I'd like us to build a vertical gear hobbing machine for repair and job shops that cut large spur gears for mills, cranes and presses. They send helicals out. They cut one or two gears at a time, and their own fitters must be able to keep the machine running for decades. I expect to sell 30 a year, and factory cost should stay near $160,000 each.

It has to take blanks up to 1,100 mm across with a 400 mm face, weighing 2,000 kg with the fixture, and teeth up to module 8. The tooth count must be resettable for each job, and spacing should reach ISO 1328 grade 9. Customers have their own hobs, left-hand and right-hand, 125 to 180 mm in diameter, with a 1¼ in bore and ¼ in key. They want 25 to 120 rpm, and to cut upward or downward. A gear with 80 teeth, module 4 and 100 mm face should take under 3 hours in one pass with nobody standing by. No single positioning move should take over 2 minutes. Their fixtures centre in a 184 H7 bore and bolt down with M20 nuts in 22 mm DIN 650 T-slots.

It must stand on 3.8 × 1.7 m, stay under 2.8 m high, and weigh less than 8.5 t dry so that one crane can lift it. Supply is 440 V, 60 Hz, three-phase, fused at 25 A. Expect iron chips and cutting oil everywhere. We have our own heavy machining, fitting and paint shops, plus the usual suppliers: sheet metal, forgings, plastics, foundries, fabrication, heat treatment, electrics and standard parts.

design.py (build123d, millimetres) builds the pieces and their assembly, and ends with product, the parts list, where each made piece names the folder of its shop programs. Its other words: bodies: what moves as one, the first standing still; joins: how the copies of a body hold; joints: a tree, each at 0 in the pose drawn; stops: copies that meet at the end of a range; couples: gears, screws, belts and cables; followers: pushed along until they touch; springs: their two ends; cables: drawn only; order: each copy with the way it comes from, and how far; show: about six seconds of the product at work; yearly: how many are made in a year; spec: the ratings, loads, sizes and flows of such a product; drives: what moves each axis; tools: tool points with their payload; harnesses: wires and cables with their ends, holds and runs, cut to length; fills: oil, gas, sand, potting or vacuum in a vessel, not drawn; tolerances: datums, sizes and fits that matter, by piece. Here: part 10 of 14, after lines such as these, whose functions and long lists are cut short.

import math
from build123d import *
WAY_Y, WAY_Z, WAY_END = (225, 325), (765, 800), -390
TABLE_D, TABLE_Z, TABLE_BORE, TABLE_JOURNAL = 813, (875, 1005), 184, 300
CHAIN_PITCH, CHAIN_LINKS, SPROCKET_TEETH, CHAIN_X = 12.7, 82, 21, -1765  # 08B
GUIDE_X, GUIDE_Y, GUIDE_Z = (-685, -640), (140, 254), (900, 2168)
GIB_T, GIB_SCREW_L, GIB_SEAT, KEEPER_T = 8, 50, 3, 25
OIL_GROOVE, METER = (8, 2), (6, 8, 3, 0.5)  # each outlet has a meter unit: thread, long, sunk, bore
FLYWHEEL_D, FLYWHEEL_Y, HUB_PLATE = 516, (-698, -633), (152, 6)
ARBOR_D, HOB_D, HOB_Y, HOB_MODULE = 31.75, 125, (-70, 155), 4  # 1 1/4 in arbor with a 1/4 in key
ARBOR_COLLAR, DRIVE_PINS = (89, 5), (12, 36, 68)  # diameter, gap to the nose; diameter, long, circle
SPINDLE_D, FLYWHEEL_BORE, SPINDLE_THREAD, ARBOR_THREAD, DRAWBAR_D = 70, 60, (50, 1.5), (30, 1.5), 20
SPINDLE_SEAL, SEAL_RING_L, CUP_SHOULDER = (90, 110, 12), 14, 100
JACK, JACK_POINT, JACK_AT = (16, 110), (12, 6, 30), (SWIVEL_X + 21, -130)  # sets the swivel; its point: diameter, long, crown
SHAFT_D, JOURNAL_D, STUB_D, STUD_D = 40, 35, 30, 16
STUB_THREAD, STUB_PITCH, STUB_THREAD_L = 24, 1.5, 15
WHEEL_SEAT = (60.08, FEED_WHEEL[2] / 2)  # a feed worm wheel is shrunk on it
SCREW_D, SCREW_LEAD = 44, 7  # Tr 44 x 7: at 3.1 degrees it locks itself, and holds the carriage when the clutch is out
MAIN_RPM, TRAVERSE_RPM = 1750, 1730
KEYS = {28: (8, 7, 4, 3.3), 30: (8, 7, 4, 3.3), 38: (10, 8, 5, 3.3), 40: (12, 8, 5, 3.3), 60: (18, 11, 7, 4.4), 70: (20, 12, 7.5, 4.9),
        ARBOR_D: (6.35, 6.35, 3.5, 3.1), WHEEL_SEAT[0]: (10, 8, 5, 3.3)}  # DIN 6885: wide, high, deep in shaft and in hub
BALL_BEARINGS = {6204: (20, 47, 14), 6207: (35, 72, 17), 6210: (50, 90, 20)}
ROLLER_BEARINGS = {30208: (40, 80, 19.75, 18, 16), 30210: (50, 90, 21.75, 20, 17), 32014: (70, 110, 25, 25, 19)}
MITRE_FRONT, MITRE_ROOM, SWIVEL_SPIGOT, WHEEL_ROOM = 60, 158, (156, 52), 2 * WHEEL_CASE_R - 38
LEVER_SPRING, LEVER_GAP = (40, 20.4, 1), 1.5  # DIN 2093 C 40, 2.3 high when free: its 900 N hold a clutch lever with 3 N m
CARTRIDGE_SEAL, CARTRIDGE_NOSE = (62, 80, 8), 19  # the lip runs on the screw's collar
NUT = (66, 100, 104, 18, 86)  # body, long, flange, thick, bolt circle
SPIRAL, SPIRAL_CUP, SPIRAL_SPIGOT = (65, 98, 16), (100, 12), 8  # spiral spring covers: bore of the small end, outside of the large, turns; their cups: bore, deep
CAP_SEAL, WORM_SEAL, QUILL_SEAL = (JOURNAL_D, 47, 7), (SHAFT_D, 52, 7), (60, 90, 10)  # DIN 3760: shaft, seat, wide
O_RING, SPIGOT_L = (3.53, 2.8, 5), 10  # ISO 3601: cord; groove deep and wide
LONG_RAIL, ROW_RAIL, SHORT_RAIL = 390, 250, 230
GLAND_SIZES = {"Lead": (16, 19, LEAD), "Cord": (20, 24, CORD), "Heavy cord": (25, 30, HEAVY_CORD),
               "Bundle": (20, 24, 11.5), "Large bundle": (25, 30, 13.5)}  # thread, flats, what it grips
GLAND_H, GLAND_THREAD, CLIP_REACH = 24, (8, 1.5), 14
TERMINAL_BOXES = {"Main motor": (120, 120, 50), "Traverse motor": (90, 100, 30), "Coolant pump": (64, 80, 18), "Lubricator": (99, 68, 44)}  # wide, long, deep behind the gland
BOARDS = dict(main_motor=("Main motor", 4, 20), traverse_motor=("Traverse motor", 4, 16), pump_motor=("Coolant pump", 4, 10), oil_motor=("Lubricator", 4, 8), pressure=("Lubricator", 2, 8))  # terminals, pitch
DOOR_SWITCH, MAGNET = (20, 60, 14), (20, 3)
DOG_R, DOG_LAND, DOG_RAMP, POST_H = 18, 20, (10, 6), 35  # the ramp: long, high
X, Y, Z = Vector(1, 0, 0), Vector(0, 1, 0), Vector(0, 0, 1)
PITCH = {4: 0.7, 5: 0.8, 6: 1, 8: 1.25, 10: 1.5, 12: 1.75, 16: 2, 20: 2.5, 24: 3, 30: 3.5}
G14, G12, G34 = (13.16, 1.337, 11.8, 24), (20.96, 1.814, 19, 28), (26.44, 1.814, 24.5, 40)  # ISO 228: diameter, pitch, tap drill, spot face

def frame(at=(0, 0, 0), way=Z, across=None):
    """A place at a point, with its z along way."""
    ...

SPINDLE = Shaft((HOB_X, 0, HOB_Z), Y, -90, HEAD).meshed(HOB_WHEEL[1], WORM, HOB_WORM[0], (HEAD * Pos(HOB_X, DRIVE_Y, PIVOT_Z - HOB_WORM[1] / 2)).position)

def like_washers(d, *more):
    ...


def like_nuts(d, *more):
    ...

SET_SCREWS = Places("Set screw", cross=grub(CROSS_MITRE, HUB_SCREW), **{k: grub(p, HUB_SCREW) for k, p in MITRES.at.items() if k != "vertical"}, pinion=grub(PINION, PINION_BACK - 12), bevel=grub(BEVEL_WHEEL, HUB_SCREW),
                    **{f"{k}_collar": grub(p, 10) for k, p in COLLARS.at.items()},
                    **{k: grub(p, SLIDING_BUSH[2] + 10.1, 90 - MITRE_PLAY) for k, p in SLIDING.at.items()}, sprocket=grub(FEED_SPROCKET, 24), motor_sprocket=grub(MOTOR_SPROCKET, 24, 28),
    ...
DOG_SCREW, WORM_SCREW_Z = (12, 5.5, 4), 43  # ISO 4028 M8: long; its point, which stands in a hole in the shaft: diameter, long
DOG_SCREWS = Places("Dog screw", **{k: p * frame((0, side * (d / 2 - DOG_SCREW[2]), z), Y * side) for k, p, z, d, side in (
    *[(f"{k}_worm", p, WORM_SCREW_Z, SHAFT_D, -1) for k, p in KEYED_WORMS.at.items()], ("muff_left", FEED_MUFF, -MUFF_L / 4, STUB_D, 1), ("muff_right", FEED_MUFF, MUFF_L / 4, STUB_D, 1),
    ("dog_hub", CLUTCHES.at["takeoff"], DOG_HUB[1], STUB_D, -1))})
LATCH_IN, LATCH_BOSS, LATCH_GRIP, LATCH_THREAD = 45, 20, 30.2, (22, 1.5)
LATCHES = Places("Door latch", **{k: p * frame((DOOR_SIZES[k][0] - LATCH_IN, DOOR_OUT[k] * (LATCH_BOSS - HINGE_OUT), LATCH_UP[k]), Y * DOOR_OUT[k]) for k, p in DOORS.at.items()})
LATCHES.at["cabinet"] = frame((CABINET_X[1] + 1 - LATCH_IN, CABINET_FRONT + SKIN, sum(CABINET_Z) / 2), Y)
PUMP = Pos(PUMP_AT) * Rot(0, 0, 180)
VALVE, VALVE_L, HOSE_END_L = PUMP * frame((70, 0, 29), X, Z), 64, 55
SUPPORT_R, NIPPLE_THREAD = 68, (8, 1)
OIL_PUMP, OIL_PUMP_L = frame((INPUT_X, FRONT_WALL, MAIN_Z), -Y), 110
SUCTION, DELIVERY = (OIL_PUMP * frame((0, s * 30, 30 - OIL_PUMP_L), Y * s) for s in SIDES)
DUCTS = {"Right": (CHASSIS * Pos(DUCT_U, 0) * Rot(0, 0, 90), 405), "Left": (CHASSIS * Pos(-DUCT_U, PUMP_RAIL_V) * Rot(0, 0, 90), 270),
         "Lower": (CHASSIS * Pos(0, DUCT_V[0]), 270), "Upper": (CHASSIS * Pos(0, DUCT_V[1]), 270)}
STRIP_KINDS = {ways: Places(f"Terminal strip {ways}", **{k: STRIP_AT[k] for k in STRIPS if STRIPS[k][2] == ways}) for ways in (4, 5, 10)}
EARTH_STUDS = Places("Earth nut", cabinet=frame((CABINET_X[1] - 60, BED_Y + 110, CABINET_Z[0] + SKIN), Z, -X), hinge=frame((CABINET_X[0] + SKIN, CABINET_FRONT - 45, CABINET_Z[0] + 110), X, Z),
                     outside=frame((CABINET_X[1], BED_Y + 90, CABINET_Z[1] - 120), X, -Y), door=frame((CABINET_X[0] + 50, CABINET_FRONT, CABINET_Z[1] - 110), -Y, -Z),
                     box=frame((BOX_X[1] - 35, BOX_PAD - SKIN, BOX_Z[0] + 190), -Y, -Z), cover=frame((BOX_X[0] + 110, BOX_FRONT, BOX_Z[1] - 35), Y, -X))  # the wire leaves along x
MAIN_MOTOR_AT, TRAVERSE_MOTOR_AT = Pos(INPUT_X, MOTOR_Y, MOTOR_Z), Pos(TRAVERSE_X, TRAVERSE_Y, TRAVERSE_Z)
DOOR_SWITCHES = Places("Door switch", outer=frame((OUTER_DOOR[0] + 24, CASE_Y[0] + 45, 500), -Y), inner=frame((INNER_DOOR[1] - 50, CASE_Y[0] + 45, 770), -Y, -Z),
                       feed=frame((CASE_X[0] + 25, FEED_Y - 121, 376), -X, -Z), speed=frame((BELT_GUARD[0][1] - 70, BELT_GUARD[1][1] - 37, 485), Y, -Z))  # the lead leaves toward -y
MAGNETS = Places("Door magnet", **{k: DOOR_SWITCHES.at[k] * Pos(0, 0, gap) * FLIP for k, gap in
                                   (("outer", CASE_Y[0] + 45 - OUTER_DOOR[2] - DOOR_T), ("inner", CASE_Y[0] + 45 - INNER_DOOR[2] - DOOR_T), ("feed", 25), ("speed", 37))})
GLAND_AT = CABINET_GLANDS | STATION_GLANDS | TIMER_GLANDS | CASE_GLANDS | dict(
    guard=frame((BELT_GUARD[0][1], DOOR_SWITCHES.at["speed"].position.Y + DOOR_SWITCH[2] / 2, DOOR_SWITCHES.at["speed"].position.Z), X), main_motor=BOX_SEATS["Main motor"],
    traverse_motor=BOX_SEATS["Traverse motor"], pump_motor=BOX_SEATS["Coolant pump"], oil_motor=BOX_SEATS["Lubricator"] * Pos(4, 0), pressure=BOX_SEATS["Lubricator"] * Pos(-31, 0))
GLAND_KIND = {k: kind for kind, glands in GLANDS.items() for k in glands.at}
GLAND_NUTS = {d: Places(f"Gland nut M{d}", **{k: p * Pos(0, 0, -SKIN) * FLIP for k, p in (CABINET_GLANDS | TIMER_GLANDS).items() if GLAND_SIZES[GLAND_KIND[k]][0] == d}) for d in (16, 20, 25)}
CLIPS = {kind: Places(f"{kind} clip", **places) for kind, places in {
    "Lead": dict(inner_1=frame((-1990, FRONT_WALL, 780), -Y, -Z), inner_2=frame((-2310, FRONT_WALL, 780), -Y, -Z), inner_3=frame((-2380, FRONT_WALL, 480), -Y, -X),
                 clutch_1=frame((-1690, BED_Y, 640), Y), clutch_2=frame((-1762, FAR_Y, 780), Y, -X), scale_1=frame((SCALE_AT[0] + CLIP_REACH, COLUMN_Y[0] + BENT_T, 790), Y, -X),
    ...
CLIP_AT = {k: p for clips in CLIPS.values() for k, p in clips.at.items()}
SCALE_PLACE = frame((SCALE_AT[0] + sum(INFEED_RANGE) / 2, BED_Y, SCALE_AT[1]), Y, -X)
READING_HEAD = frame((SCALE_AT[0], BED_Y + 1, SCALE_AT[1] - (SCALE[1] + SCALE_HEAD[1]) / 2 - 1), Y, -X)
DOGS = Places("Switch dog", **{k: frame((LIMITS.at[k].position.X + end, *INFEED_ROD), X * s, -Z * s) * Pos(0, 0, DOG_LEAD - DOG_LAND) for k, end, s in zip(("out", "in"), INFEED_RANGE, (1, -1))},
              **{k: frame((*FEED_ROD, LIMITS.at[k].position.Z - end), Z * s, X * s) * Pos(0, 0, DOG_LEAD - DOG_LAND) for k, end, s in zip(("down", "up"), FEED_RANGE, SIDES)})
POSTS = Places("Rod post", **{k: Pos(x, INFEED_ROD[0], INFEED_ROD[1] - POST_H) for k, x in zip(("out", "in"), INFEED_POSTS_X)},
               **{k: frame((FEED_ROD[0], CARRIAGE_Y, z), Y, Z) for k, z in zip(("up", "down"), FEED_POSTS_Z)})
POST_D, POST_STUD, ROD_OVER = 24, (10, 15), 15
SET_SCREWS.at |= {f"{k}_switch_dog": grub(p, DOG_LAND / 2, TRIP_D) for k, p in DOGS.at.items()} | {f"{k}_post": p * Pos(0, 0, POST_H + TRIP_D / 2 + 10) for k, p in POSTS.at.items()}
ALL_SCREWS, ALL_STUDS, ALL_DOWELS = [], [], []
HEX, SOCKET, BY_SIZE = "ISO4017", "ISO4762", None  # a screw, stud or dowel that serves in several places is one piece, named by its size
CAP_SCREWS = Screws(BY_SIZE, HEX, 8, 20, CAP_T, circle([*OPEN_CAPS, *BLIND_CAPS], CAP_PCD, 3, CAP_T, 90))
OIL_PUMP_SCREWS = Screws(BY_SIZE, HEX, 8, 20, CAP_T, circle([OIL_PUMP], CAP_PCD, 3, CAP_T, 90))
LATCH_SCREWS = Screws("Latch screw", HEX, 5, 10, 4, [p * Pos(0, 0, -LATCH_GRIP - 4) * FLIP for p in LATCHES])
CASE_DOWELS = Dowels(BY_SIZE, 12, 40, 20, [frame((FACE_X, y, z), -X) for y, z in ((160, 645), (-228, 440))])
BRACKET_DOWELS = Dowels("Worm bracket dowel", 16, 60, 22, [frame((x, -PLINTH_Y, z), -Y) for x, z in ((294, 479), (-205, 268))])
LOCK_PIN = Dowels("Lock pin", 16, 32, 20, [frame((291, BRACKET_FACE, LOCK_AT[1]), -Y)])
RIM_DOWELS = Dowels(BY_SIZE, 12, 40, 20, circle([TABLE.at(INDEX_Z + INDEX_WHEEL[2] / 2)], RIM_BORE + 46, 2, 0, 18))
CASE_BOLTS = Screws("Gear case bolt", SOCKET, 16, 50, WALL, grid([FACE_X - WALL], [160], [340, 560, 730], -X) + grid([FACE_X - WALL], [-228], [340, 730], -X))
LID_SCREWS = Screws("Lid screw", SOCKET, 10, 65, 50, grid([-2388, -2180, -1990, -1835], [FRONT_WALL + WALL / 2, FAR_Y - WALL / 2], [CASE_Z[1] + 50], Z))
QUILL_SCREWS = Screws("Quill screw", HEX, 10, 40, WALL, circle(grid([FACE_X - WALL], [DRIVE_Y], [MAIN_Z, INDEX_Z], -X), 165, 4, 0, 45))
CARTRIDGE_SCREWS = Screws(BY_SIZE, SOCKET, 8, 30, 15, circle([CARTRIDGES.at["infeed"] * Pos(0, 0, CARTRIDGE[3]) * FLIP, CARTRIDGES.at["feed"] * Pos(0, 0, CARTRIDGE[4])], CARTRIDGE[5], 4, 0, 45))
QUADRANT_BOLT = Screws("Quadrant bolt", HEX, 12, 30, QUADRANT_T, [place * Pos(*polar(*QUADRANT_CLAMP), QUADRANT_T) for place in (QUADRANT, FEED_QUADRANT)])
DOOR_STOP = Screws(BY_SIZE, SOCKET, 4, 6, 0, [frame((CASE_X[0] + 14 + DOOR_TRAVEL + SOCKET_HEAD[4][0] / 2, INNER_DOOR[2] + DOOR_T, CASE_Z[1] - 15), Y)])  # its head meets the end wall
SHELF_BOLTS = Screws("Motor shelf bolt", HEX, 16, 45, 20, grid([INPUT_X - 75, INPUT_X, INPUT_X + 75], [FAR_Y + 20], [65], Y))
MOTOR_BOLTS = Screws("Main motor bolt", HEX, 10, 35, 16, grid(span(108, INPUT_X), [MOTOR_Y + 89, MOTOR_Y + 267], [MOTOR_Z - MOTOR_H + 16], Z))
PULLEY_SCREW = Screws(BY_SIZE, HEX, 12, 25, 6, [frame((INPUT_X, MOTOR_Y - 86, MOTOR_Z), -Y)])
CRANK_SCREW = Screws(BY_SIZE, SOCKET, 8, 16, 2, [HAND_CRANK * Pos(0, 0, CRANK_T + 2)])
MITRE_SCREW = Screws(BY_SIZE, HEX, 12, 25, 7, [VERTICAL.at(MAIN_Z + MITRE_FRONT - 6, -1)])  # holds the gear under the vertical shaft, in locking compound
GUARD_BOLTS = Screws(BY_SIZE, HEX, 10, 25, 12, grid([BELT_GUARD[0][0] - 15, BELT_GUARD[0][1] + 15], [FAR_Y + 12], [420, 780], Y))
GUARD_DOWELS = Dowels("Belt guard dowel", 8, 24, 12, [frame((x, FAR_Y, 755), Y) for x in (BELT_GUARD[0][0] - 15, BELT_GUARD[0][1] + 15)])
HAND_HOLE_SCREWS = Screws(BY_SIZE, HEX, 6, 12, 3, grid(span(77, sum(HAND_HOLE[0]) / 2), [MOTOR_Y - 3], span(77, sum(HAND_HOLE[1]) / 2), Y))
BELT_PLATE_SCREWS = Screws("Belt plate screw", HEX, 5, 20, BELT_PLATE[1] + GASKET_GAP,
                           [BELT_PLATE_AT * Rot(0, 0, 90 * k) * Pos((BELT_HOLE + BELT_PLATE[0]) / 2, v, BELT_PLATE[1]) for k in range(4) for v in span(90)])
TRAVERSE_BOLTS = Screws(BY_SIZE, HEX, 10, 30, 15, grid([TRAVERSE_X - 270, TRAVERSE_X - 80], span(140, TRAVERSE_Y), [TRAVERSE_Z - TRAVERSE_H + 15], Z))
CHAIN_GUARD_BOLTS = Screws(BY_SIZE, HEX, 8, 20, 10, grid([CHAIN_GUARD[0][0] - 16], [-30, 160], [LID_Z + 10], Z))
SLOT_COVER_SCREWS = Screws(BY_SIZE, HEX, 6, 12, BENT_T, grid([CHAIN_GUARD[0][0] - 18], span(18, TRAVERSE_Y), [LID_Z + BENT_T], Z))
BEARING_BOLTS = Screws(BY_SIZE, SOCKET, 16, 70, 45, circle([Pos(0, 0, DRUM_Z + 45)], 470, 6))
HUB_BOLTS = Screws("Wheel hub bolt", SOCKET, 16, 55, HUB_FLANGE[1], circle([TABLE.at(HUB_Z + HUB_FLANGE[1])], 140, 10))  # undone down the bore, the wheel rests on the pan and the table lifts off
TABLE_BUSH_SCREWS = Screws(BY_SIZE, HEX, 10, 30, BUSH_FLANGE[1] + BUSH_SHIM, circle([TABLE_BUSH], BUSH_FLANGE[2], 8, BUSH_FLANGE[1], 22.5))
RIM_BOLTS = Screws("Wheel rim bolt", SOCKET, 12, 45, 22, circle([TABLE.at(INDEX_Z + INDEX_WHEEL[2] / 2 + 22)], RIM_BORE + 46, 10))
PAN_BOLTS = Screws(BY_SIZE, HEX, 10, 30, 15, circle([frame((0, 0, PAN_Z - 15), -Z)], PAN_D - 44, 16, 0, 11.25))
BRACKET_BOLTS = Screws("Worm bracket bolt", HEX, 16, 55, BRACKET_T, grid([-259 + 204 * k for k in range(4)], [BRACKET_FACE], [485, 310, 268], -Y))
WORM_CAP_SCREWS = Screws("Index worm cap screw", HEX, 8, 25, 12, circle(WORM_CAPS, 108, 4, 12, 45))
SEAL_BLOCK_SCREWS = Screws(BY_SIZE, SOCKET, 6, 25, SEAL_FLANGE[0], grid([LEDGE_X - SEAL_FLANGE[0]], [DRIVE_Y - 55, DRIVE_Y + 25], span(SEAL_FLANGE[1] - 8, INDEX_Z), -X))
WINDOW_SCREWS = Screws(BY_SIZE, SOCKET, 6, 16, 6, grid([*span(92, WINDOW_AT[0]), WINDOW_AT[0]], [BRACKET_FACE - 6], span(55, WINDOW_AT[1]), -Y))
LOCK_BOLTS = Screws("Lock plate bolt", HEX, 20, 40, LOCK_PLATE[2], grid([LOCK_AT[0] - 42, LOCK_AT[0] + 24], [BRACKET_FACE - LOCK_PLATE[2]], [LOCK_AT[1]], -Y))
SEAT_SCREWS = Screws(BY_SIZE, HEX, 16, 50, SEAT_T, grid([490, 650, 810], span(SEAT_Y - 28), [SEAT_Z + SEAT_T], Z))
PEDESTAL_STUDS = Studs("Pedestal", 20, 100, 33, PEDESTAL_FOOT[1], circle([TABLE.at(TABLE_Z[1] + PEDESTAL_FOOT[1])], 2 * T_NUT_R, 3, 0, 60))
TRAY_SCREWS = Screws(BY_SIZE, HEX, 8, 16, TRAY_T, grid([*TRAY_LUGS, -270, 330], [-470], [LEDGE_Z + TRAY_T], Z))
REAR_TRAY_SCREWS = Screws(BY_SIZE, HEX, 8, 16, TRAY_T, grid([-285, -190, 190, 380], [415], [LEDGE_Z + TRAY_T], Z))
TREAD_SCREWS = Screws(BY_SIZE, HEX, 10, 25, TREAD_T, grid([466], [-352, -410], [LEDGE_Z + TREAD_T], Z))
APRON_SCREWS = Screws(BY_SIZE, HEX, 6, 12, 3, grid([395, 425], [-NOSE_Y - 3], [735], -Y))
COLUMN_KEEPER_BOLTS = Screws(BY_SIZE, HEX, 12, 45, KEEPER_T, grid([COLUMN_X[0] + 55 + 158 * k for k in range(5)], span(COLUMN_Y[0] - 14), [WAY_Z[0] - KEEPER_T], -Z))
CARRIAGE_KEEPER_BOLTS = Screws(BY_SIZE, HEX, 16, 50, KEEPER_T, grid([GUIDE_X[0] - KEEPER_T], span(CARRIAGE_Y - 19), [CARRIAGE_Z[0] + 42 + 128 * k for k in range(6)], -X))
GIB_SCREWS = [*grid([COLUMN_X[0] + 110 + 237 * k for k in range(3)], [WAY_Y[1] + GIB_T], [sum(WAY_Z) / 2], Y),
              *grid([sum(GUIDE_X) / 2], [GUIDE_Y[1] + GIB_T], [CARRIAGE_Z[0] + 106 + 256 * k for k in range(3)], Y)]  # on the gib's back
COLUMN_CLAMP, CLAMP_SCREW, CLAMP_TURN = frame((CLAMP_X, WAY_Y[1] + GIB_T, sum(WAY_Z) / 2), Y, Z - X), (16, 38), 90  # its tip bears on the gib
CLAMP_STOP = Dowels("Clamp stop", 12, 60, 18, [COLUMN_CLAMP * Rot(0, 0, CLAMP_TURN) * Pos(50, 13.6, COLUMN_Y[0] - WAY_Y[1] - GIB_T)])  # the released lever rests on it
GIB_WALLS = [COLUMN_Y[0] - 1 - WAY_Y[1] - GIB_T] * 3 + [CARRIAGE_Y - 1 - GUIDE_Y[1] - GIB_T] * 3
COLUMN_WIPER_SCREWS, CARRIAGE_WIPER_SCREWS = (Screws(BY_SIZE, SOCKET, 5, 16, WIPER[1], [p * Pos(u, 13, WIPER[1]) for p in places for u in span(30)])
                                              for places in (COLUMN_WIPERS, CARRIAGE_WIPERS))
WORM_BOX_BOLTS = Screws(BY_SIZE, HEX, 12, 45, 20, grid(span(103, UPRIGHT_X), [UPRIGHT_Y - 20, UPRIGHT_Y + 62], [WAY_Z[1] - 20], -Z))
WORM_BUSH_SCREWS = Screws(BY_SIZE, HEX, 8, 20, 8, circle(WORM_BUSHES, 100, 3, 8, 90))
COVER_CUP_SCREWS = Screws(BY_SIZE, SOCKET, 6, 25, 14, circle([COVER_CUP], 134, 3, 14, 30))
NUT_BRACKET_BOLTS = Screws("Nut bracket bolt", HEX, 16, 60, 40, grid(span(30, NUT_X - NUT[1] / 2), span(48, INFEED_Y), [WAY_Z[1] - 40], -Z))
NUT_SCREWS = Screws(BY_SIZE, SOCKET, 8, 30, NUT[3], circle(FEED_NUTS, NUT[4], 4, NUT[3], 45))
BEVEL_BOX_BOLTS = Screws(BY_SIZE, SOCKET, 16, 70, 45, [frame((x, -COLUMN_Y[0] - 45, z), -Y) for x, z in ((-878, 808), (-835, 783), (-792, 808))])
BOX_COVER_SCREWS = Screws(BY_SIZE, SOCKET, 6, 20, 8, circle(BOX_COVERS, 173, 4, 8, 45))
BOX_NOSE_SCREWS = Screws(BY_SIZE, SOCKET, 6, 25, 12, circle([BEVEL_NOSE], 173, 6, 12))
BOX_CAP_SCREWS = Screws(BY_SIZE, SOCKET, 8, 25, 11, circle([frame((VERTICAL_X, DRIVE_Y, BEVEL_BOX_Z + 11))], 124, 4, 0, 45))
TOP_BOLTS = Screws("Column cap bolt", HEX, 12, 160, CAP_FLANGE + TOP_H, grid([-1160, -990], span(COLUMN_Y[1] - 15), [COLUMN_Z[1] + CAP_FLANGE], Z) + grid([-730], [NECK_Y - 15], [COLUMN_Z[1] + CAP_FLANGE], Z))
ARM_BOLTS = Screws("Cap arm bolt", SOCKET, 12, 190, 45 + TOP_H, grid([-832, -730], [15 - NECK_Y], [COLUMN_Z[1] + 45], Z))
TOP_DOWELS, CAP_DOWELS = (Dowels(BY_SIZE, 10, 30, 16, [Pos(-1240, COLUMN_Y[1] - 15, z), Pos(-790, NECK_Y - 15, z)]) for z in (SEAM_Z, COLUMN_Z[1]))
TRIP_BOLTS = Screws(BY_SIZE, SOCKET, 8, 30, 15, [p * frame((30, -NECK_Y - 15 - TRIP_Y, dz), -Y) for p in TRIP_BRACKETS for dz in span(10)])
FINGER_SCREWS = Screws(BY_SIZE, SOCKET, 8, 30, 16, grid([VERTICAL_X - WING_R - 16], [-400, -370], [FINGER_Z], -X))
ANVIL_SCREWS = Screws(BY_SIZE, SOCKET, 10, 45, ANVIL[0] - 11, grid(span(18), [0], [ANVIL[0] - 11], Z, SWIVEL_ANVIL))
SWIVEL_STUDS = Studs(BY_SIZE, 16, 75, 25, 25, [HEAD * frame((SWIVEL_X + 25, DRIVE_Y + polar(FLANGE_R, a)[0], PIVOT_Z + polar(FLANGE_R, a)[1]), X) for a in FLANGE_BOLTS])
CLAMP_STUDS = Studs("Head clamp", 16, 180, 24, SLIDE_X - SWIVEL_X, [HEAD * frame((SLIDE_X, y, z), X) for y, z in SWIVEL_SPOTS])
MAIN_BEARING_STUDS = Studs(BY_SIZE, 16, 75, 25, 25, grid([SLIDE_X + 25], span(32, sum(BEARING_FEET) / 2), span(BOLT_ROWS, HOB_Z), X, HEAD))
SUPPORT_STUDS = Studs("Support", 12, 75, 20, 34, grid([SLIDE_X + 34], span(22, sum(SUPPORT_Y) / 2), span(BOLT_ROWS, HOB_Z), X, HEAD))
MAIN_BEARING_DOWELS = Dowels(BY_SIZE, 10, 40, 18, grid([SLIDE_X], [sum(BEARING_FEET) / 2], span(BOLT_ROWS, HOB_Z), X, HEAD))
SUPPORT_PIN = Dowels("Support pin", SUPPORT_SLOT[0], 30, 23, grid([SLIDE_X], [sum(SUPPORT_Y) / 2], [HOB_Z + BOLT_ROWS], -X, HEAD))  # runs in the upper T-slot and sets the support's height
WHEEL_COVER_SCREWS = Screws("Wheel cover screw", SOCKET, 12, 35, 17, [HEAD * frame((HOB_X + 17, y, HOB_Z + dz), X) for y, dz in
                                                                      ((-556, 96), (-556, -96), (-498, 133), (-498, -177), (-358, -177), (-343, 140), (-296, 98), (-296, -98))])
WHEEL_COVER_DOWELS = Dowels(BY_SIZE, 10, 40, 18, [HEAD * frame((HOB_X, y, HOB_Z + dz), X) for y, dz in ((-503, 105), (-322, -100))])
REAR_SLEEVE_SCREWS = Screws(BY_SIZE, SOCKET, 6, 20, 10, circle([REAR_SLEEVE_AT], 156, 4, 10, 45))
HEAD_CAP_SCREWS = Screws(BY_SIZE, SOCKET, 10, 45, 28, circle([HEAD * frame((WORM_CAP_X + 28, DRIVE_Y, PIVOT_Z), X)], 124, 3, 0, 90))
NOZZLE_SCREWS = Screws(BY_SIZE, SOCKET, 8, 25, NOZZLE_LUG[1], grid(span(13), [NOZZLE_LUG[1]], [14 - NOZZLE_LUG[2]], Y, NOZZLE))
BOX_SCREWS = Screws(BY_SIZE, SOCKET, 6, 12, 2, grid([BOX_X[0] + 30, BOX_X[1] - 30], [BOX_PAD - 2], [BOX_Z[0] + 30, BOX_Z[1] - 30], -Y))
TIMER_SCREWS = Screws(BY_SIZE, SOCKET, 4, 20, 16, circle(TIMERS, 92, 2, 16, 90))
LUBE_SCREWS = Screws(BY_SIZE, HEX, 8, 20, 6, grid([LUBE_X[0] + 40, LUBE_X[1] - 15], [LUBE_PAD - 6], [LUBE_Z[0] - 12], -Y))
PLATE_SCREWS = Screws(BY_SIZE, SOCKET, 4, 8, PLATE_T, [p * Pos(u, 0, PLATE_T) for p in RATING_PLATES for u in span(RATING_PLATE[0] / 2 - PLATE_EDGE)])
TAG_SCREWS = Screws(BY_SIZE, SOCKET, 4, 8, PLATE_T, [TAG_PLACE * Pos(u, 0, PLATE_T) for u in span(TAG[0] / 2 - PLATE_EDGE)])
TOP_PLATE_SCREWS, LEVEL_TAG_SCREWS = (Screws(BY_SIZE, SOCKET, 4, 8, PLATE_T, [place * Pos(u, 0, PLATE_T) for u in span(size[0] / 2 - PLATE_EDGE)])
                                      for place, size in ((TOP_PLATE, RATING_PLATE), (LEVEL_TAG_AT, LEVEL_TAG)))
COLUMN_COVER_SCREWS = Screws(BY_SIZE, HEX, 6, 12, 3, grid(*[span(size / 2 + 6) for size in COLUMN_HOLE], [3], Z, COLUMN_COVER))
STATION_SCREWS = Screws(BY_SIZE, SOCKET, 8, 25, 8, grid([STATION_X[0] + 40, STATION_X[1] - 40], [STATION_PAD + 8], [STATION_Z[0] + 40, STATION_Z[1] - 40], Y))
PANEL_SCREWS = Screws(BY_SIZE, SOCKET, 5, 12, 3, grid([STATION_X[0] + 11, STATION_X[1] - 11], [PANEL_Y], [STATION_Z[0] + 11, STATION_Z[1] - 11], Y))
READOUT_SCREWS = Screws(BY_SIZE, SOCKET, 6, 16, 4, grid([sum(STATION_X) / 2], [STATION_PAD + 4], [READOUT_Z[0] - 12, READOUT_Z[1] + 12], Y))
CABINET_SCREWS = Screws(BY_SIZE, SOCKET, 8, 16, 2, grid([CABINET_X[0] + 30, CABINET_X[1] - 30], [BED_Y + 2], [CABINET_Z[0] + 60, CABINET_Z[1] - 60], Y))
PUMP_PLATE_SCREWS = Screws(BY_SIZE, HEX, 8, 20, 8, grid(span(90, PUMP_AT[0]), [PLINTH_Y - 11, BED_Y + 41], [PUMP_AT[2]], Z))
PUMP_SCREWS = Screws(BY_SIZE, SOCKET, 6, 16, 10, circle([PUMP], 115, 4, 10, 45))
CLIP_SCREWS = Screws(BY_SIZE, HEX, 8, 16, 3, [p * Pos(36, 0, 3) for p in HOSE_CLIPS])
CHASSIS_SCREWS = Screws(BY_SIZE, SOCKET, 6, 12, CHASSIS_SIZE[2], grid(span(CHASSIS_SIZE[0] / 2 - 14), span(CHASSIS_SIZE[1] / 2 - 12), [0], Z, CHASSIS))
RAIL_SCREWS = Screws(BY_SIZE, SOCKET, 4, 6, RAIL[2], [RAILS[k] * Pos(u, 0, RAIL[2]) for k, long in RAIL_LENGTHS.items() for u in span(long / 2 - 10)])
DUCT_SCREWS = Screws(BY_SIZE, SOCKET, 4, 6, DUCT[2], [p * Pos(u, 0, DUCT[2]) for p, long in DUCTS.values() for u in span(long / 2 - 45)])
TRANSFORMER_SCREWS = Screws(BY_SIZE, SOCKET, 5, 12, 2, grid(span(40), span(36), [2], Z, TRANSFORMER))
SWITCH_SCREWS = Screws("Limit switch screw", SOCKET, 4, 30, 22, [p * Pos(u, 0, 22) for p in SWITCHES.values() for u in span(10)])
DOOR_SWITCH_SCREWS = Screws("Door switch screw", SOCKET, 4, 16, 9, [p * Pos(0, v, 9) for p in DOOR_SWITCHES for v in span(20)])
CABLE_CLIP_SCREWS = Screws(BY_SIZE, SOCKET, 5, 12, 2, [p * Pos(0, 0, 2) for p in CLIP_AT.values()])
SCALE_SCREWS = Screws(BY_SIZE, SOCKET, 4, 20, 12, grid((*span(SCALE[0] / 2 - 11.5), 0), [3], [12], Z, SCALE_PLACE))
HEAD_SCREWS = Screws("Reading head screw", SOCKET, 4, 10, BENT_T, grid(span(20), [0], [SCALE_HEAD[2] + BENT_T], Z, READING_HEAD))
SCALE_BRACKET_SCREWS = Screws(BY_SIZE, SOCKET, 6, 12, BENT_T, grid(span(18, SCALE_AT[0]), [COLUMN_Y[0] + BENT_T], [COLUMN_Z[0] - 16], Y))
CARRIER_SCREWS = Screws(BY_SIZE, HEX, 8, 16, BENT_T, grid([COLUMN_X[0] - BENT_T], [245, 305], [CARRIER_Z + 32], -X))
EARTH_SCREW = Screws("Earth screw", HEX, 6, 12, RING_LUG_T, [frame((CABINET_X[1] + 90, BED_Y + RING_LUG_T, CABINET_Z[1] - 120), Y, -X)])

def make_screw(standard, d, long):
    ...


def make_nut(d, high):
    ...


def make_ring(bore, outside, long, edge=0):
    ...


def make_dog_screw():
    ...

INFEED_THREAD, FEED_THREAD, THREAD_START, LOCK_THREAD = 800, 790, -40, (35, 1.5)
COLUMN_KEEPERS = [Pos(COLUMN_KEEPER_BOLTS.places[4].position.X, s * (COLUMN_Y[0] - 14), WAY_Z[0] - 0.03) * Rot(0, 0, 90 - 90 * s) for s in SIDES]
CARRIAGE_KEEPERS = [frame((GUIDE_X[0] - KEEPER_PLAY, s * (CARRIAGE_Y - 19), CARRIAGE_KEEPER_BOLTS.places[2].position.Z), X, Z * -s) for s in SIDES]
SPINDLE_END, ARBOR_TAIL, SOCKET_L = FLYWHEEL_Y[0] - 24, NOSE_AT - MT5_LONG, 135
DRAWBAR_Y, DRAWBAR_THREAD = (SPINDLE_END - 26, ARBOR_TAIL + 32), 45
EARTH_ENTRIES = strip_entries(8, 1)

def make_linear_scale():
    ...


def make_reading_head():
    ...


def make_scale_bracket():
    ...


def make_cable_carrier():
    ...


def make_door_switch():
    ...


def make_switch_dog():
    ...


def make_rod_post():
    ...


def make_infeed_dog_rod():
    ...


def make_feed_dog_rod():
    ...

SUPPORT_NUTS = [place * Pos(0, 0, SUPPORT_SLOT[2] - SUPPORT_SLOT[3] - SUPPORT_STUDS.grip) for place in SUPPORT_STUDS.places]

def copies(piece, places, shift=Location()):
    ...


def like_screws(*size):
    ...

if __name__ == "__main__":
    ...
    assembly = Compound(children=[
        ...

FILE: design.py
        *copies(make_door_switch(), DOOR_SWITCHES),  # Door switch
        *copies(make_ring(0, *MAGNET, 0.2), MAGNETS),  # Door magnet
        *copies(make_rod_post(), POSTS),  # Rod post
        POSTS.at["out"] * frame((-ROD_OVER, 0, POST_H), X) * make_infeed_dog_rod(),  # Infeed dog rod-1
        POSTS.at["up"] * frame((-ROD_OVER, 0, POST_H), X) * make_feed_dog_rod(),  # Feed dog rod-1
        *copies(make_switch_dog(), DOGS),  # Switch dog
        SCALE_PLACE * make_linear_scale(),  # Linear scale-1
        READING_HEAD * make_reading_head(),  # Reading head-1
        Location() * make_scale_bracket(),  # Scale bracket-1
        Location() * make_cable_carrier(),  # Cable carrier-1
        *copies(make_screw("ISO4026", 8, 10), SET_SCREWS),  # Set screw
        *copies(make_dog_screw(), DOG_SCREWS),  # Dog screw
        *copies(make_screw("ISO4026", 10, GIB_SCREW_L), GIB_SCREWS, Pos(0, 0, GIB_SCREW_L - GIB_SEAT)),  # Gib screw
        *copies(make_nut(10, 5), [place * Pos(0, 0, wall) for place, wall in zip(GIB_SCREWS, GIB_WALLS)]),  # Gib lock nut
        *like_screws(SOCKET, 5, 16),  # Socket screw M5x16
        *like_screws(HEX, 8, 20),  # Hex screw M8x20
        *LATCH_SCREWS.placed(),  # Latch screw
        *CASE_DOWELS.placed(),  # Dowel 12x40
        *BRACKET_DOWELS.placed(),  # Worm bracket dowel
        *LOCK_PIN.placed(),  # Lock pin
        *TOP_DOWELS.placed(),  # Dowel 10x30
        *CLAMP_STOP.placed(),  # Clamp stop
        *CASE_BOLTS.placed(),  # Gear case bolt
        *LID_SCREWS.placed(),  # Lid screw
        *QUILL_SCREWS.placed(),  # Quill screw
        *like_screws(SOCKET, 8, 30),  # Socket screw M8x30
        *QUADRANT_BOLT.placed(),  # Quadrant bolt
        *SHELF_BOLTS.placed(),  # Motor shelf bolt
        *MOTOR_BOLTS.placed(),  # Main motor bolt
        *like_screws(HEX, 12, 25),  # Hex screw M12x25
        *like_screws(SOCKET, 8, 16),  # Socket screw M8x16
        *GUARD_DOWELS.placed(),  # Belt guard dowel
        *BELT_PLATE_SCREWS.placed(),  # Belt plate screw
        *like_screws(HEX, 6, 12),  # Hex screw M6x12
        *like_screws(SOCKET, 6, 25),  # Socket screw M6x25
        *like_screws(SOCKET, 4, 6),  # Socket screw M4x6
        *like_screws(HEX, 10, 25),  # Hex screw M10x25
        *like_screws(HEX, 10, 30),  # Hex screw M10x30
        *like_screws(SOCKET, 16, 70),  # Socket screw M16x70
        *HUB_BOLTS.placed(),  # Wheel hub bolt
        *RIM_BOLTS.placed(),  # Wheel rim bolt
        *BRACKET_BOLTS.placed(),  # Worm bracket bolt
        *WORM_CAP_SCREWS.placed(),  # Index worm cap screw
        *like_screws(SOCKET, 6, 16),  # Socket screw M6x16
        *LOCK_BOLTS.placed(),  # Lock plate bolt
        *like_screws(HEX, 16, 50),  # Hex screw M16x50
        *PEDESTAL_STUDS.placed(),  # Pedestal stud
        *like_washers(DRAWBAR_D, SPINDLE.at(SPINDLE_END, -1)),  # Washer M20
        *like_nuts(DRAWBAR_D, SPINDLE.at(SPINDLE_END, -1)),  # Nut M20
        *like_screws(HEX, 8, 16),  # Hex screw M8x16
        *like_screws(HEX, 12, 45),  # Hex screw M12x45
        *NUT_BRACKET_BOLTS.placed(),  # Nut bracket bolt
        *like_screws(SOCKET, 6, 20),  # Socket screw M6x20
        *like_screws(SOCKET, 8, 25),  # Socket screw M8x25
        *TOP_BOLTS.placed(),  # Column cap bolt
        *ARM_BOLTS.placed(),  # Cap arm bolt
        *like_screws(SOCKET, 10, 45),  # Socket screw M10x45
        *SWIVEL_STUDS.placed(),  # Stud M16x75
        *like_washers(16),  # Washer M16
        *like_nuts(16),  # Nut M16
        *CLAMP_STUDS.placed(),  # Head clamp stud
        *SUPPORT_STUDS.placed(),  # Support stud
        *like_washers(12),  # Washer M12
        *like_nuts(12),  # Nut M12
        *MAIN_BEARING_DOWELS.placed(),  # Dowel 10x40
        *SUPPORT_PIN.placed(),  # Support pin
        *WHEEL_COVER_SCREWS.placed(),  # Wheel cover screw
        *like_screws(SOCKET, 6, 12),  # Socket screw M6x12
        *like_screws(SOCKET, 4, 20),  # Socket screw M4x20
        *like_screws(SOCKET, 4, 8),  # Socket screw M4x8
        *like_screws(SOCKET, 5, 12),  # Socket screw M5x12
        *SWITCH_SCREWS.placed(),  # Limit switch screw
        *DOOR_SWITCH_SCREWS.placed(),  # Door switch screw
        *HEAD_SCREWS.placed(),  # Reading head screw
        *EARTH_SCREW.placed(),  # Earth screw
    ])


# ================================================================ product
GREEN, IRON, WAY_IRON, BRONZE = "#7db48c paint", "cast iron", "cast iron GJL-300", "bronze CuSn12"
MILD, CARBON, ALLOY, CASE_HARDENING = "mild steel S235", "steel C45", "alloy steel 42CrMo4", "case-hardening steel 16MnCr5"
MADE = [
    (WAY_IRON, GREEN, "Bed, Column, Carriage, Table bearing, Hob head, Nut bracket"),
    (WAY_IRON, "steel", "Table, Pedestal"),
    (IRON, GREEN, "Gear case, Gear case lid, Column top, Column cap, Worm bracket, Motor shelf, Bevel box, Bevel box nose, Mitre box cover, Main shaft housing, Index shaft housing, Chain guard, Belt guard, "
                  "Feed gear door, Speed gear door, Wheel cover, Main bearing, Button station, Seat cover, Oil pan, Worm box, Coolant nozzle"),
    (IRON, "cast iron", "Index wheel hub, Counterweight, Input pulley, Motor pulley, Sheave, Column gib, Carriage gib, Thrust cartridge, Outboard support"),
    (IRON, "steel", "Bevel box cap, Top bush, Spindle collar, Rear sleeve"),
    (IRON, "#e9c227 paint", "Flywheel"),
    (MILD, GREEN, "Outer door, Inner door, Lock plate, Window frame, Pump plate, Button panel, Column keeper, Carriage keeper, Trip finger, Scale bracket, Cable carrier, "
                  "Seal block, Slot cover, Hand hole cover, Column cover"),
    (MILD, "zinc steel", "Mounting plate"),
    (CARBON, "blackened steel", "Switch dog, Rod post"),
    (MILD, "#2b2f36 paint", "Splash tray, Rear tray, Tray apron, Trip bracket"),
    ("ductile iron", "#5f5a5c paint", "Tread plate"),
    (MILD, "blackened steel", "Clutch lever, Shifter arm, Trip dog, Hand crank, Quadrant, Feed quadrant, Belt plate"),
    ("rubber NBR", "black rubber", "Pan gasket, Window gasket, Lid gasket, Door gasket, Belt plate gasket"),
    ("brass C260", "brass", "Table shim, Bracket shim, Index cap shim, Hob cap shim, Oil chart, Instruction tag, Oil level tag"),
    ("spring steel", "blackened steel", "Crank spring"),
    ("aluminium 5052-H32", "aluminium", "Rating plate"),
    (BRONZE, "bronze", "Index wheel, Hob worm wheel, Feed worm wheel, Feed nut, Table bush, Sliding mitre bush, Sliding worm bush, Support bush, Stud sleeve, Feed idler"),
    (CARBON, "steel", "Slinger, Dial index, Index worm end cap, Spare bush, Trip rod, Infeed dog rod, Feed dog rod, Index shaft, Index stub shaft, Muff coupling, Feed coupling, "
                      "Index worm cap, Open bearing cap, Blind bearing cap, Input shaft, Cross shaft, Driven shaft, "
                      "Takeoff shaft, Takeoff hub, Feed gear shaft, Idler stud, Cover cup, "
                      "Feed shaft, Crank shaft, Upright shaft, Infeed dial, Quadrant stud, Stud collar, Shaft collar, Sliding mitre collar, Shifter shaft, Short shifter shaft, "
                      "Pulley washer, Motor sprocket, Feed sprocket, Sheave pin, Shaft sleeve, Hob worm cap, Hub plate, Flywheel nut, Seal ring, Index gear 30, Index gear 40, Index gear 60, "
                      "Index gear 80, Change gear 46, Change gear 54, Upright gear, Screw gear, Front spacer, Rear spacer, Cone spacer, Pulley spacer, Bore plug"),
    (ALLOY, "steel", "Main spline shaft, Vertical spline shaft, Feed spline shaft, Infeed screw, Feed screw, Drawbar, Clutch spool, Dog hub, Swivel anvil"),
    ("bronze CuAl10", "bronze", "Dog sleeve, Long dog sleeve"),
    ("nitriding steel 31CrMoV9", "steel", "Index worm, Hob worm, Feed worm, Sliding worm, Mitre gear, Cross mitre, Sliding mitre, Index pinion, Index bevel gear"),
    (CASE_HARDENING, "steel", "Hob spindle, Hob arbor, Arbor spacer, Arbor sleeve"),
]
PIECES = {name: {"folder": name.lower().replace(" ", "_"), "material": material, "finish": finish} for material, finish, names in MADE for name in names.split(", ")}


def xyz(vector):
    return [round(c, 4) for c in Vector(vector)]


def thread(male, d, pitch, start, end, place=Location()):
    return {"male": male, "d": d, "pitch": pitch, "from": xyz((place * Pos(0, 0, start)).position), "to": xyz((place * Pos(0, 0, end)).position)}


def bought(name, grams, finish="steel", material="steel", *threads):
    return {"bought": name, "grams": grams, "finish": finish, "material": material} | ({"threads": list(threads)} if threads else {})


DRAWBAR_L = DRAWBAR_Y[1] - DRAWBAR_Y[0]
for name, threads in {**{name: [thread(True, SCREW_D, SCREW_LEAD, THREAD_START, THREAD_START - long)] for name, long in (("Infeed screw", INFEED_THREAD), ("Feed screw", FEED_THREAD))},
                      "Feed nut": [thread(False, SCREW_D, SCREW_LEAD, NUT[3], -NUT[1])], "Hob spindle": [thread(True, *SPINDLE_THREAD, SPINDLE_END, FLYWHEEL_Y[0] + 3)],
                      "Flywheel nut": [thread(False, *SPINDLE_THREAD, 0, 20)], "Hob arbor": [thread(False, DRAWBAR_D, PITCH[DRAWBAR_D], ARBOR_TAIL, ARBOR_TAIL + 40)],
                      "Rod post": [thread(True, POST_STUD[0], PITCH[POST_STUD[0]], -3, -POST_STUD[1])],
                      **{name: [thread(False, POST_STUD[0], PITCH[POST_STUD[0]], 0, -POST_STUD[1] - 2, POSTS.at[k]) for k in posts] for name, posts in (("Bed", ("out", "in")), ("Carriage", ("up", "down")))},
                      "Drawbar": [thread(True, DRAWBAR_D, PITCH[DRAWBAR_D], *ends) for ends in ((0, DRAWBAR_THREAD), (DRAWBAR_L, DRAWBAR_L - DRAWBAR_THREAD))]}.items():
    PIECES[name]["threads"] = threads

MAIN_MOTOR, TRAVERSE_MOTOR = f"induction motor IEC 132M B3, 7.5 kW, {MAIN_RPM} rpm, 440 V", f"induction motor, round frame with feet, 1.5 kW, {TRAVERSE_RPM} rpm, 440 V"
TIMER_BOX, CABINET = "steel enclosure 308 x 308 x 135 with hinged cover", "steel enclosure 600 x 450 x 210 with hinged door"
GEAR_PUMP, LATCH = "cartridge gear pump, 4 cm3, tang drive, relief at 2 bar", "quarter-turn latch with wing knob and friction spring, grip 30"
BALL_VALVE, DIAL_TIMER = "ball valve G3/4, male and female, with lever", "dial timer for a 68 x 68 cut-out, 115 V"
COOLANT_PUMP, LUBRICATOR = "immersion coolant pump, 25 L/min, 120 deep, 90 W, 440 V", "motor lubricator, 2.7 L, 115 V, 25 W, with pressure switch"
PUSH_BUTTON, EMERGENCY_STOP = "push button 22 mm, spring return, 1 NO or 1 NC, 240 V 3 A", "emergency stop button 22 mm, latching, 1 NC, 240 V 3 A"
LIMIT_SWITCH, LEVER_SWITCH = (f"limit switch 31 wide, roller plunger, {contacts}, 240 V 3 A, insulated, with lead" for contacts in ("2 NC", "2 NO"))
LINEAR_SCALE, DOOR_HANDLE = "linear scale slim, measures 720, 5 micron, 5 V, with lead", "door-coupling rotary handle 66 x 66, lockable, with detent"
GREY, PANEL_THREAD, HOUSING = "#a3abb5 paint", thread(True, 22, 1, 0, -14), ("light grey plastic", "PA6-GF30 V0")
GLAND_THREADS = {k: thread(False, GLAND_SIZES[GLAND_KIND[k]][0], GLAND_THREAD[1], 0, -GLAND_THREAD[0], unit.inverse() * GLAND_AT[k])
                 for k, unit in zip(BOARDS, (MAIN_MOTOR_AT, TRAVERSE_MOTOR_AT, PUMP, Location(), Location()))}
STUD_THREADS = {k: thread(True, 6, PITCH[6], 0, 12, place) for k, place in EARTH_STUDS.at.items()}

PIECES |= {screws.name: {"bought": screws.sold_as, "finish": "zinc steel" if screws.standard == HEX else "blackened steel"} for screws in ALL_SCREWS}
PIECES |= {f"{part} M{studs.d}": {"bought": f"{standard} M{studs.d}", "finish": "blackened steel"} for studs in ALL_STUDS for part, standard in (("Washer", "ISO7089"), ("Nut", "ISO4032"))}
PIECES |= {pins.name: {"bought": f"ISO2338 {pins.d}x{pins.long}"} for pins in ALL_DOWELS}
for painted in (BRACKET_BOLTS, LOCK_BOLTS, SEAT_SCREWS, TOP_BOLTS, COLUMN_KEEPER_BOLTS, BRACKET_DOWELS, LOCK_PIN):  # painted in place with their castings
    PIECES[painted.name]["finish"] = GREEN
PIECES |= {name: {"bought": standard} for name, standard in {
    "Set screw": "ISO4026 M8x10", "Gib screw": f"ISO4026 M10x{GIB_SCREW_L}", "Gib lock nut": "ISO4035 M10", "Change gear washer": "ISO7089 M24", "Change gear nut": f"ISO4035 M{STUB_THREAD}x{STUB_PITCH}",
    "Drive pin": "ISO2338 {}x{}".format(*DRIVE_PINS), "Arbor nut": "ISO4035 M{}x{}".format(*ARBOR_THREAD),
    "Earth nut": "ISO4032 M6", "Door magnet": "MAGNET {}x{}".format(*MAGNET),
    "Hinge pin": "ISO2338 10x60", "Shifter pin": "ISO2338 12x28", "Cross pin": "ISO2338 6x36", "Chain pin": "ISO2338 8x36"}.items()}
PIECES |= {f"Bearing {number} {ring}": {"bought": f"BEARING {number}"} for number in BALL_BEARINGS for ring in ("inner", "outer")}
PIECES |= {f"Bearing {number} {ring}": bought("tapered roller bearing ISO 355, {} x {} x {}".format(*ROLLER_BEARINGS[number]), round(grams * share))
           for number, grams in ((30208, 420), (30210, 540), (32014, 840)) for ring, share in (("inner", 0.67), ("outer", 0.33))}
PIECES |= {name: bought(f"parallel key {KEYS[d][0]} x {KEYS[d][1]} x {long}", round(KEYS[d][0] * KEYS[d][1] * long * 0.0075)) for name, d, long in (
    ("Hub key", SHAFT_D, 36), ("Change gear key", STUB_D, 22), ("Pulley key", STUB_D, 40), ("Feather key", SHAFT_D, 56), ("Feed worm wheel key", WHEEL_SEAT[0], 22),
    ("Wheel key", 70, 70), ("Flywheel key", 60, 50), ("Arbor key", ARBOR_D, 200))}
PIECES |= {
    "Main motor": bought(MAIN_MOTOR, 49400, GREEN, "steel", GLAND_THREADS["main_motor"]), "Main motor shaft": bought(MAIN_MOTOR, 3600, "steel", "steel", thread(False, 12, 1.75, -80, -52)),
    "Traverse motor": bought(TRAVERSE_MOTOR, 43500, GREEN, "steel", GLAND_THREADS["traverse_motor"]), "Traverse motor shaft": bought(TRAVERSE_MOTOR, 1500),
    "Belt": bought("banded V-belt 4/9J, 1400 long", 650, "black rubber", "rubber"),
    "Traverse chain": bought(f"roller chain 08B-1, {CHAIN_LINKS} links", 720, "blackened steel"), "Lift chain": bought("roller chain 16B-1", 480, "blackened steel"),
    "Eye bolt": bought("eye bolt DIN 580 M16", 280, "zinc steel", "steel", thread(True, 16, 2, 0, -27)),
    "Table T-nut": bought("T-slot nut DIN 508 M20 x 22", 150, "blackened steel", "steel", thread(False, 20, 2.5, 14, -14)),
    "Swivel T-nut": bought("T-slot nut DIN 508 M16 x 18", 70, "blackened steel", "steel", thread(False, 16, 2, 10, -10)),
    "T-nut M12": bought("T-slot nut DIN 508 M12 x 14", 32, "blackened steel", "steel", thread(False, 12, 1.75, 6, -8)),
    "Screw lock nut": bought("lock nut KM7, M35 x 1.5", 53, "steel", "steel", thread(False, 35, 1.5, 0, 8)),
    "Spindle lock nut": bought("lock nut KM14, M70 x 2", 240, "steel", "steel", thread(False, 70, 2, 0, 12)),
    "Screw tab washer": bought("tab washer DIN 5406 MB7", 7), "Spindle tab washer": bought("tab washer DIN 5406 MB14", 30),
    "Dog screw": bought("set screw ISO 4028 M8 x 12, dog point", 3, "blackened steel", "steel", thread(True, 8, PITCH[8], DOG_SCREW[2], DOG_SCREW[0])),
    "Crank washer": bought("washer ISO 7093 M8", 6, "zinc steel"), "Stud oiler": bought("drive-in ball oiler DIN 3410 F, 6 mm", 1, "brass", "brass"),
    **{name: bought("shaft seal {} x {} x {} NBR".format(*size), grams, "black rubber", "rubber NBR")
       for name, size, grams in (("Shaft seal", CAP_SEAL, 9), ("Large shaft seal", WORM_SEAL, 10),
                                 ("Housing seal", QUILL_SEAL, 52), ("Cartridge seal", CARTRIDGE_SEAL, 25), ("Spindle seal", SPINDLE_SEAL, 85))},
    **{name: bought(f"O-ring {bore - 2 * O_RING[1]:.0f} x {O_RING[0]} NBR", round(bore / 26), "black rubber", "rubber NBR")
       for name, bore in (("Cover O-ring", MITRE_ROOM), ("Swivel O-ring", SWIVEL_SPIGOT[0]), ("Plug O-ring", TABLE_BORE))},
    **{f"{name} wiper": bought(f"way wiper, NBR lip on a steel back, 20 x 5, {long} long", round(0.3 * long), "black rubber", "rubber NBR")
       for name, long in (("Column", WAY_Y[1] - WAY_Y[0] - 1), ("Carriage", GUIDE_Y[1] - GUIDE_Y[0]))},
    "Coolant valve": bought(BALL_VALVE, 260, "brass", "brass", thread(True, *G34[:2], 0, -12), thread(False, *G34[:2], VALVE_L, VALVE_L - 14)), "Valve lever": bought(BALL_VALVE, 110, "chrome", "brass"),
    "Hose end": bought("swaged hose end G3/4 for 25 mm hose", 240, "zinc steel", "steel", thread(True, *G34[:2], 0, -12)),
    "Hose elbow": bought("swaged hose elbow G1/2 for 25 mm hose", 620, GREEN, "steel", thread(True, *G12[:2], 0, -12)),
    "Grease nipple": bought("grease nipple DIN 71412 M8 x 1", 4, "zinc steel", "steel", thread(True, *NIPPLE_THREAD, 0, -5.5)),
    "Tube nipple": bought("compression fitting M8 x 1 for 4 mm tube", 9, "brass", "brass", thread(True, *NIPPLE_THREAD, 0, -6)),
    "Meter nipple": bought("meter unit M8 x 1 with check valve and nut for 6 mm tube, 0.01 L/min at 1.5 bar", 10, "brass", "brass", thread(True, *NIPPLE_THREAD, 0, -6)),
    "Meter unit": bought("screw-in meter unit M6 x 8 with check valve and thread sealant, 0.01 L/min at 1.5 bar", 2, "brass", "brass", thread(True, METER[0], PITCH[METER[0]], 0, METER[1])),
    "Oil junction": bought("oil junction with three metered outlets for 4 mm tube, M8 stud", 110, "brass", "brass", thread(True, 8, PITCH[8], 0, -8)),
    "Oil gauge": bought("elbow oil cup G1/2 with spring lid", 190, GREEN, "steel", thread(True, *G12[:2], 0, -12)),
    "Small oil plug": bought("screw plug DIN 908 G1/4 with NBR seal", 16, "zinc steel", "steel", thread(True, *G14[:2], 0, -12)),
    "Oil pump": bought(GEAR_PUMP, 2900, "cast iron", IRON, *[thread(False, *G14[:2], 0, -13, OIL_PUMP.inverse() * place) for place in (SUCTION, DELIVERY)]), "Oil pump shaft": bought(GEAR_PUMP, 110),
    "Oil strainer": bought("suction strainer 44 x 55, 100 mesh, on a G1/4 drop pipe", 290, "zinc steel", "steel", thread(True, *G14[:2], 0, -10)),
    "Oil manifold": bought("oil manifold, five metered outlets of 0.1 L/min, on a G1/4 stand pipe", 420, "brass", "brass", thread(True, *G14[:2], 0, -10)),
    "Return fitting": bought("compression fitting G1/2 for 18 mm tube", 130, "zinc steel", "steel", thread(True, *G12[:2], 0, -10)),
    "Oil plug": bought("screw plug DIN 908 G1/2 with NBR seal", 46, "zinc steel", "steel", thread(True, *G12[:2], 0, -14)),
    "Crank handle": bought("machine handle DIN 39, 28 x 80, M10 stud", 240, "steel", "steel", thread(True, 10, 1.5, 0, -16)),
    "Clutch lever spring": bought("disc spring DIN 2093 C, {} x {} x {}, free height 2.3".format(*LEVER_SPRING), 7, "blackened steel", "spring steel"),
    "Swivel screw": bought("socket thrust screw M{} x {}, crowned point".format(*JACK), 205, "blackened steel", "steel", thread(True, JACK[0], PITCH[JACK[0]], JACK[1], JACK_POINT[1])),
    "Clamp lever": bought("clamping lever 120 with M16 stud, dog point", 330, "blackened steel", "steel", thread(True, CLAMP_SCREW[0], PITCH[CLAMP_SCREW[0]], CLAMP_SCREW[1], 4)),
    "Pump strainer": bought("slotted inlet strainer 92 x 28", 170, "zinc steel"),
    **{f"{end} spiral cover": bought(f"telescopic spiral spring cover, bore {SPIRAL[0]}, {shut} to {out} long, for level shafts", grams, "blackened steel", "spring steel")
       for end, shut, out, grams in (("Front", 60, 750, 1200), ("Rear", 100, 1100, 2500))},
    "Door latch": bought(LATCH, 60, "chrome", "zinc", thread(True, *LATCH_THREAD, 0, -LATCH_BOSS)), "Door latch tongue": bought(LATCH, 20, "zinc steel"),
    "Door latch knob": bought(LATCH, 120, "chrome", "zinc", thread(False, LATCH_SCREWS.d, PITCH[LATCH_SCREWS.d], -LATCH_GRIP - 3.9, 9 - LATCH_GRIP)),
    "Ball knob": bought("ball knob 32 with M8 stud", 32, "black plastic", "bakelite", thread(True, 8, 1.25, 0, -12)),
    "Sight glass": bought("oil sight glass G3/4", 45, "blackened steel", "steel", thread(True, *G34[:2], 0, -10)),
    "Oil elbow": bought("compression elbow G1/4 for 6 mm tube", 55, "zinc steel", "steel", thread(True, *G14[:2], 0, -10)),
    "Window pane": bought("toughened glass 164 x 92 x 4", 150, "clear", "glass"), "Hose clip": bought("hose clip 38", 90, "zinc steel"),
    "Levelling wedge": bought("levelling wedge 92 x 192", 5400, "#6f6762 paint", IRON), "Wedge screw": bought("levelling wedge 92 x 192", 200, "zinc steel"),
    "Coolant pump": bought(COOLANT_PUMP, 5500, GREEN, "cast iron", thread(False, *G34[:2], 0, -14, PUMP.inverse() * VALVE), GLAND_THREADS["pump_motor"]),
    "Lubricator": bought(LUBRICATOR, 5200, GREEN, "steel", GLAND_THREADS["oil_motor"], GLAND_THREADS["pressure"]),
    **{f"{unit} lid": bought(name, round(0.024 * TERMINAL_BOXES[unit][0] * TERMINAL_BOXES[unit][1]), GREEN) for unit, name in zip(TERMINAL_BOXES, (MAIN_MOTOR, TRAVERSE_MOTOR, COOLANT_PUMP, LUBRICATOR))},
    "Timer box": bought(TIMER_BOX, 3900, GREY, "steel", STUD_THREADS["box"]),
    "Timer box cover": bought(TIMER_BOX, 1600, GREY, "steel", STUD_THREADS["cover"], *[thread(False, 4, PITCH[4], -16, -18, place) for place in TIMER_SCREWS.places]),
    "Cabinet": bought(CABINET, 11000, GREY, "steel", *[STUD_THREADS[k] for k in ("cabinet", "hinge", "outside")],
                      *[thread(False, 6, PITCH[6], -3, -15, place) for place in CHASSIS_SCREWS.places], *[thread(False, 5, PITCH[5], 0, -8, CLIP_AT[k]) for k in ("cabinet", "loop")]),
    "Cabinet door": bought(CABINET, 4700, GREY, "steel", STUD_THREADS["door"], thread(False, *LATCH_THREAD, 0, -LATCH_BOSS, LATCHES.at["cabinet"])),
    "Timer": bought(DIAL_TIMER, 440, "#5c5a50 plastic", "ABS"), "Timer knob": bought(DIAL_TIMER, 10, "#cdbf9b plastic", "ABS"),
    **{f"{name} rail": bought(f"top-hat rail EN 60715, 35 x 7.5, {long} long", round(0.35 * long), "zinc steel") for name, long in (("Long", LONG_RAIL), ("Row", ROW_RAIL), ("Short", SHORT_RAIL))},
    **{f"{k} duct": bought(f"slotted wiring duct 40 x 60, {long} long", round(0.25 * long), "grey plastic", "PVC") for k, (_, long) in DUCTS.items()},
    **{f"{name} duct lid": bought("lid for a wiring duct 40 wide", grams, "grey plastic", "PVC") for name, grams in (("Long", 45), ("Short", 30))},
    "Isolator": bought("main switch, 3 poles, 32 A, 600 V, for a rail, with screw clamp terminals and extension shaft", 260, *HOUSING),
    "Isolator plate": bought(DOOR_HANDLE, 45, "yellow plastic", "PA6", PANEL_THREAD), "Isolator handle": bought(DOOR_HANDLE, 40, "red plastic", "PA6"),
    **{f"{name} fuses": bought(f"fuse holder, {poles} poles, 600 V, with time-delay fuses 10 x 38, {amps} A", 65 * poles, *HOUSING) for name, poles, amps in (("Main", 3, 20), ("Traverse", 3, 6), ("Control", 2, 1))},
    "Comb busbar": bought("insulated comb busbar, 3 phases, 11 pins, 63 A", 95, *HOUSING),
    "Main starter": bought("contactor 3-pole 25 A, coil 115 V, 1 NO, with overload relay 12 to 18 A", 500, *HOUSING),
    "Traverse starter": bought("reversing contactor pair 3-pole 9 A, coils 115 V, interlocked and wired, with overload relay 2.5 to 4 A", 820, *HOUSING),
    "Pump starter": bought("contactor 3-pole 9 A, coil 115 V, 1 NO, with overload relay 0.25 to 0.4 A", 450, *HOUSING),
    "Rail end stop": bought("screw end clamp for a 35 mm rail", 12, *HOUSING),
    "Control transformer": bought("control transformer 440 V to 115 V, 160 VA, with 1.6 A secondary fuse", 2900, "dark grey paint"),
    **{strips.name: bought(f"{ways} twin-entry rail terminals to 6 mm2, 32 A, with a screw clamp at each end", 20 + 11 * ways, *HOUSING) for ways, strips in STRIP_KINDS.items()},
    "Earth block": bought(f"{len(EARTH_ENTRIES)} bridged earth terminals to 6 mm2, with a screw clamp for the rail", 150, "#8fb82e plastic", HOUSING[1]),
    **{f"{kind} gland": bought(f"cable gland M{d} x 1.5, nylon, IP68, with insert for {kind.lower()} entry", round(d * d / 32), "grey plastic", "PA6", thread(True, d, GLAND_THREAD[1], 0, -GLAND_THREAD[0]))
       for kind, (d, _, _) in GLAND_SIZES.items()},
    **{nuts.name: bought(f"gland locknut M{d} x 1.5", d // 8, "grey plastic", "PA6", thread(False, d, GLAND_THREAD[1], 0, 5)) for d, nuts in GLAND_NUTS.items()},
    **{clips.name: bought(f"cushioned P-clip {GLAND_SIZES[kind][2]:.0f}, for M5", 8, "zinc steel") for kind, clips in CLIPS.items()},
    "Tie mount": bought("adhesive cable tie mount 19 x 19", 1, "white plastic", "PA6"),
    "Limit switch": bought(LIMIT_SWITCH, 95, "black plastic", HOUSING[1]), "Limit switch plunger": bought(LIMIT_SWITCH, 13),
    "Clutch switch": bought(LEVER_SWITCH, 95, "black plastic", HOUSING[1]), "Clutch switch plunger": bought(LEVER_SWITCH, 13),
    "Door switch": bought("magnetic safety door switch, 250 V 2 A, closes within 20 mm of its magnet, with screw terminals", 40, "red plastic", HOUSING[1]),
    "Linear scale": bought(LINEAR_SCALE, 700, "aluminium", "aluminium"),
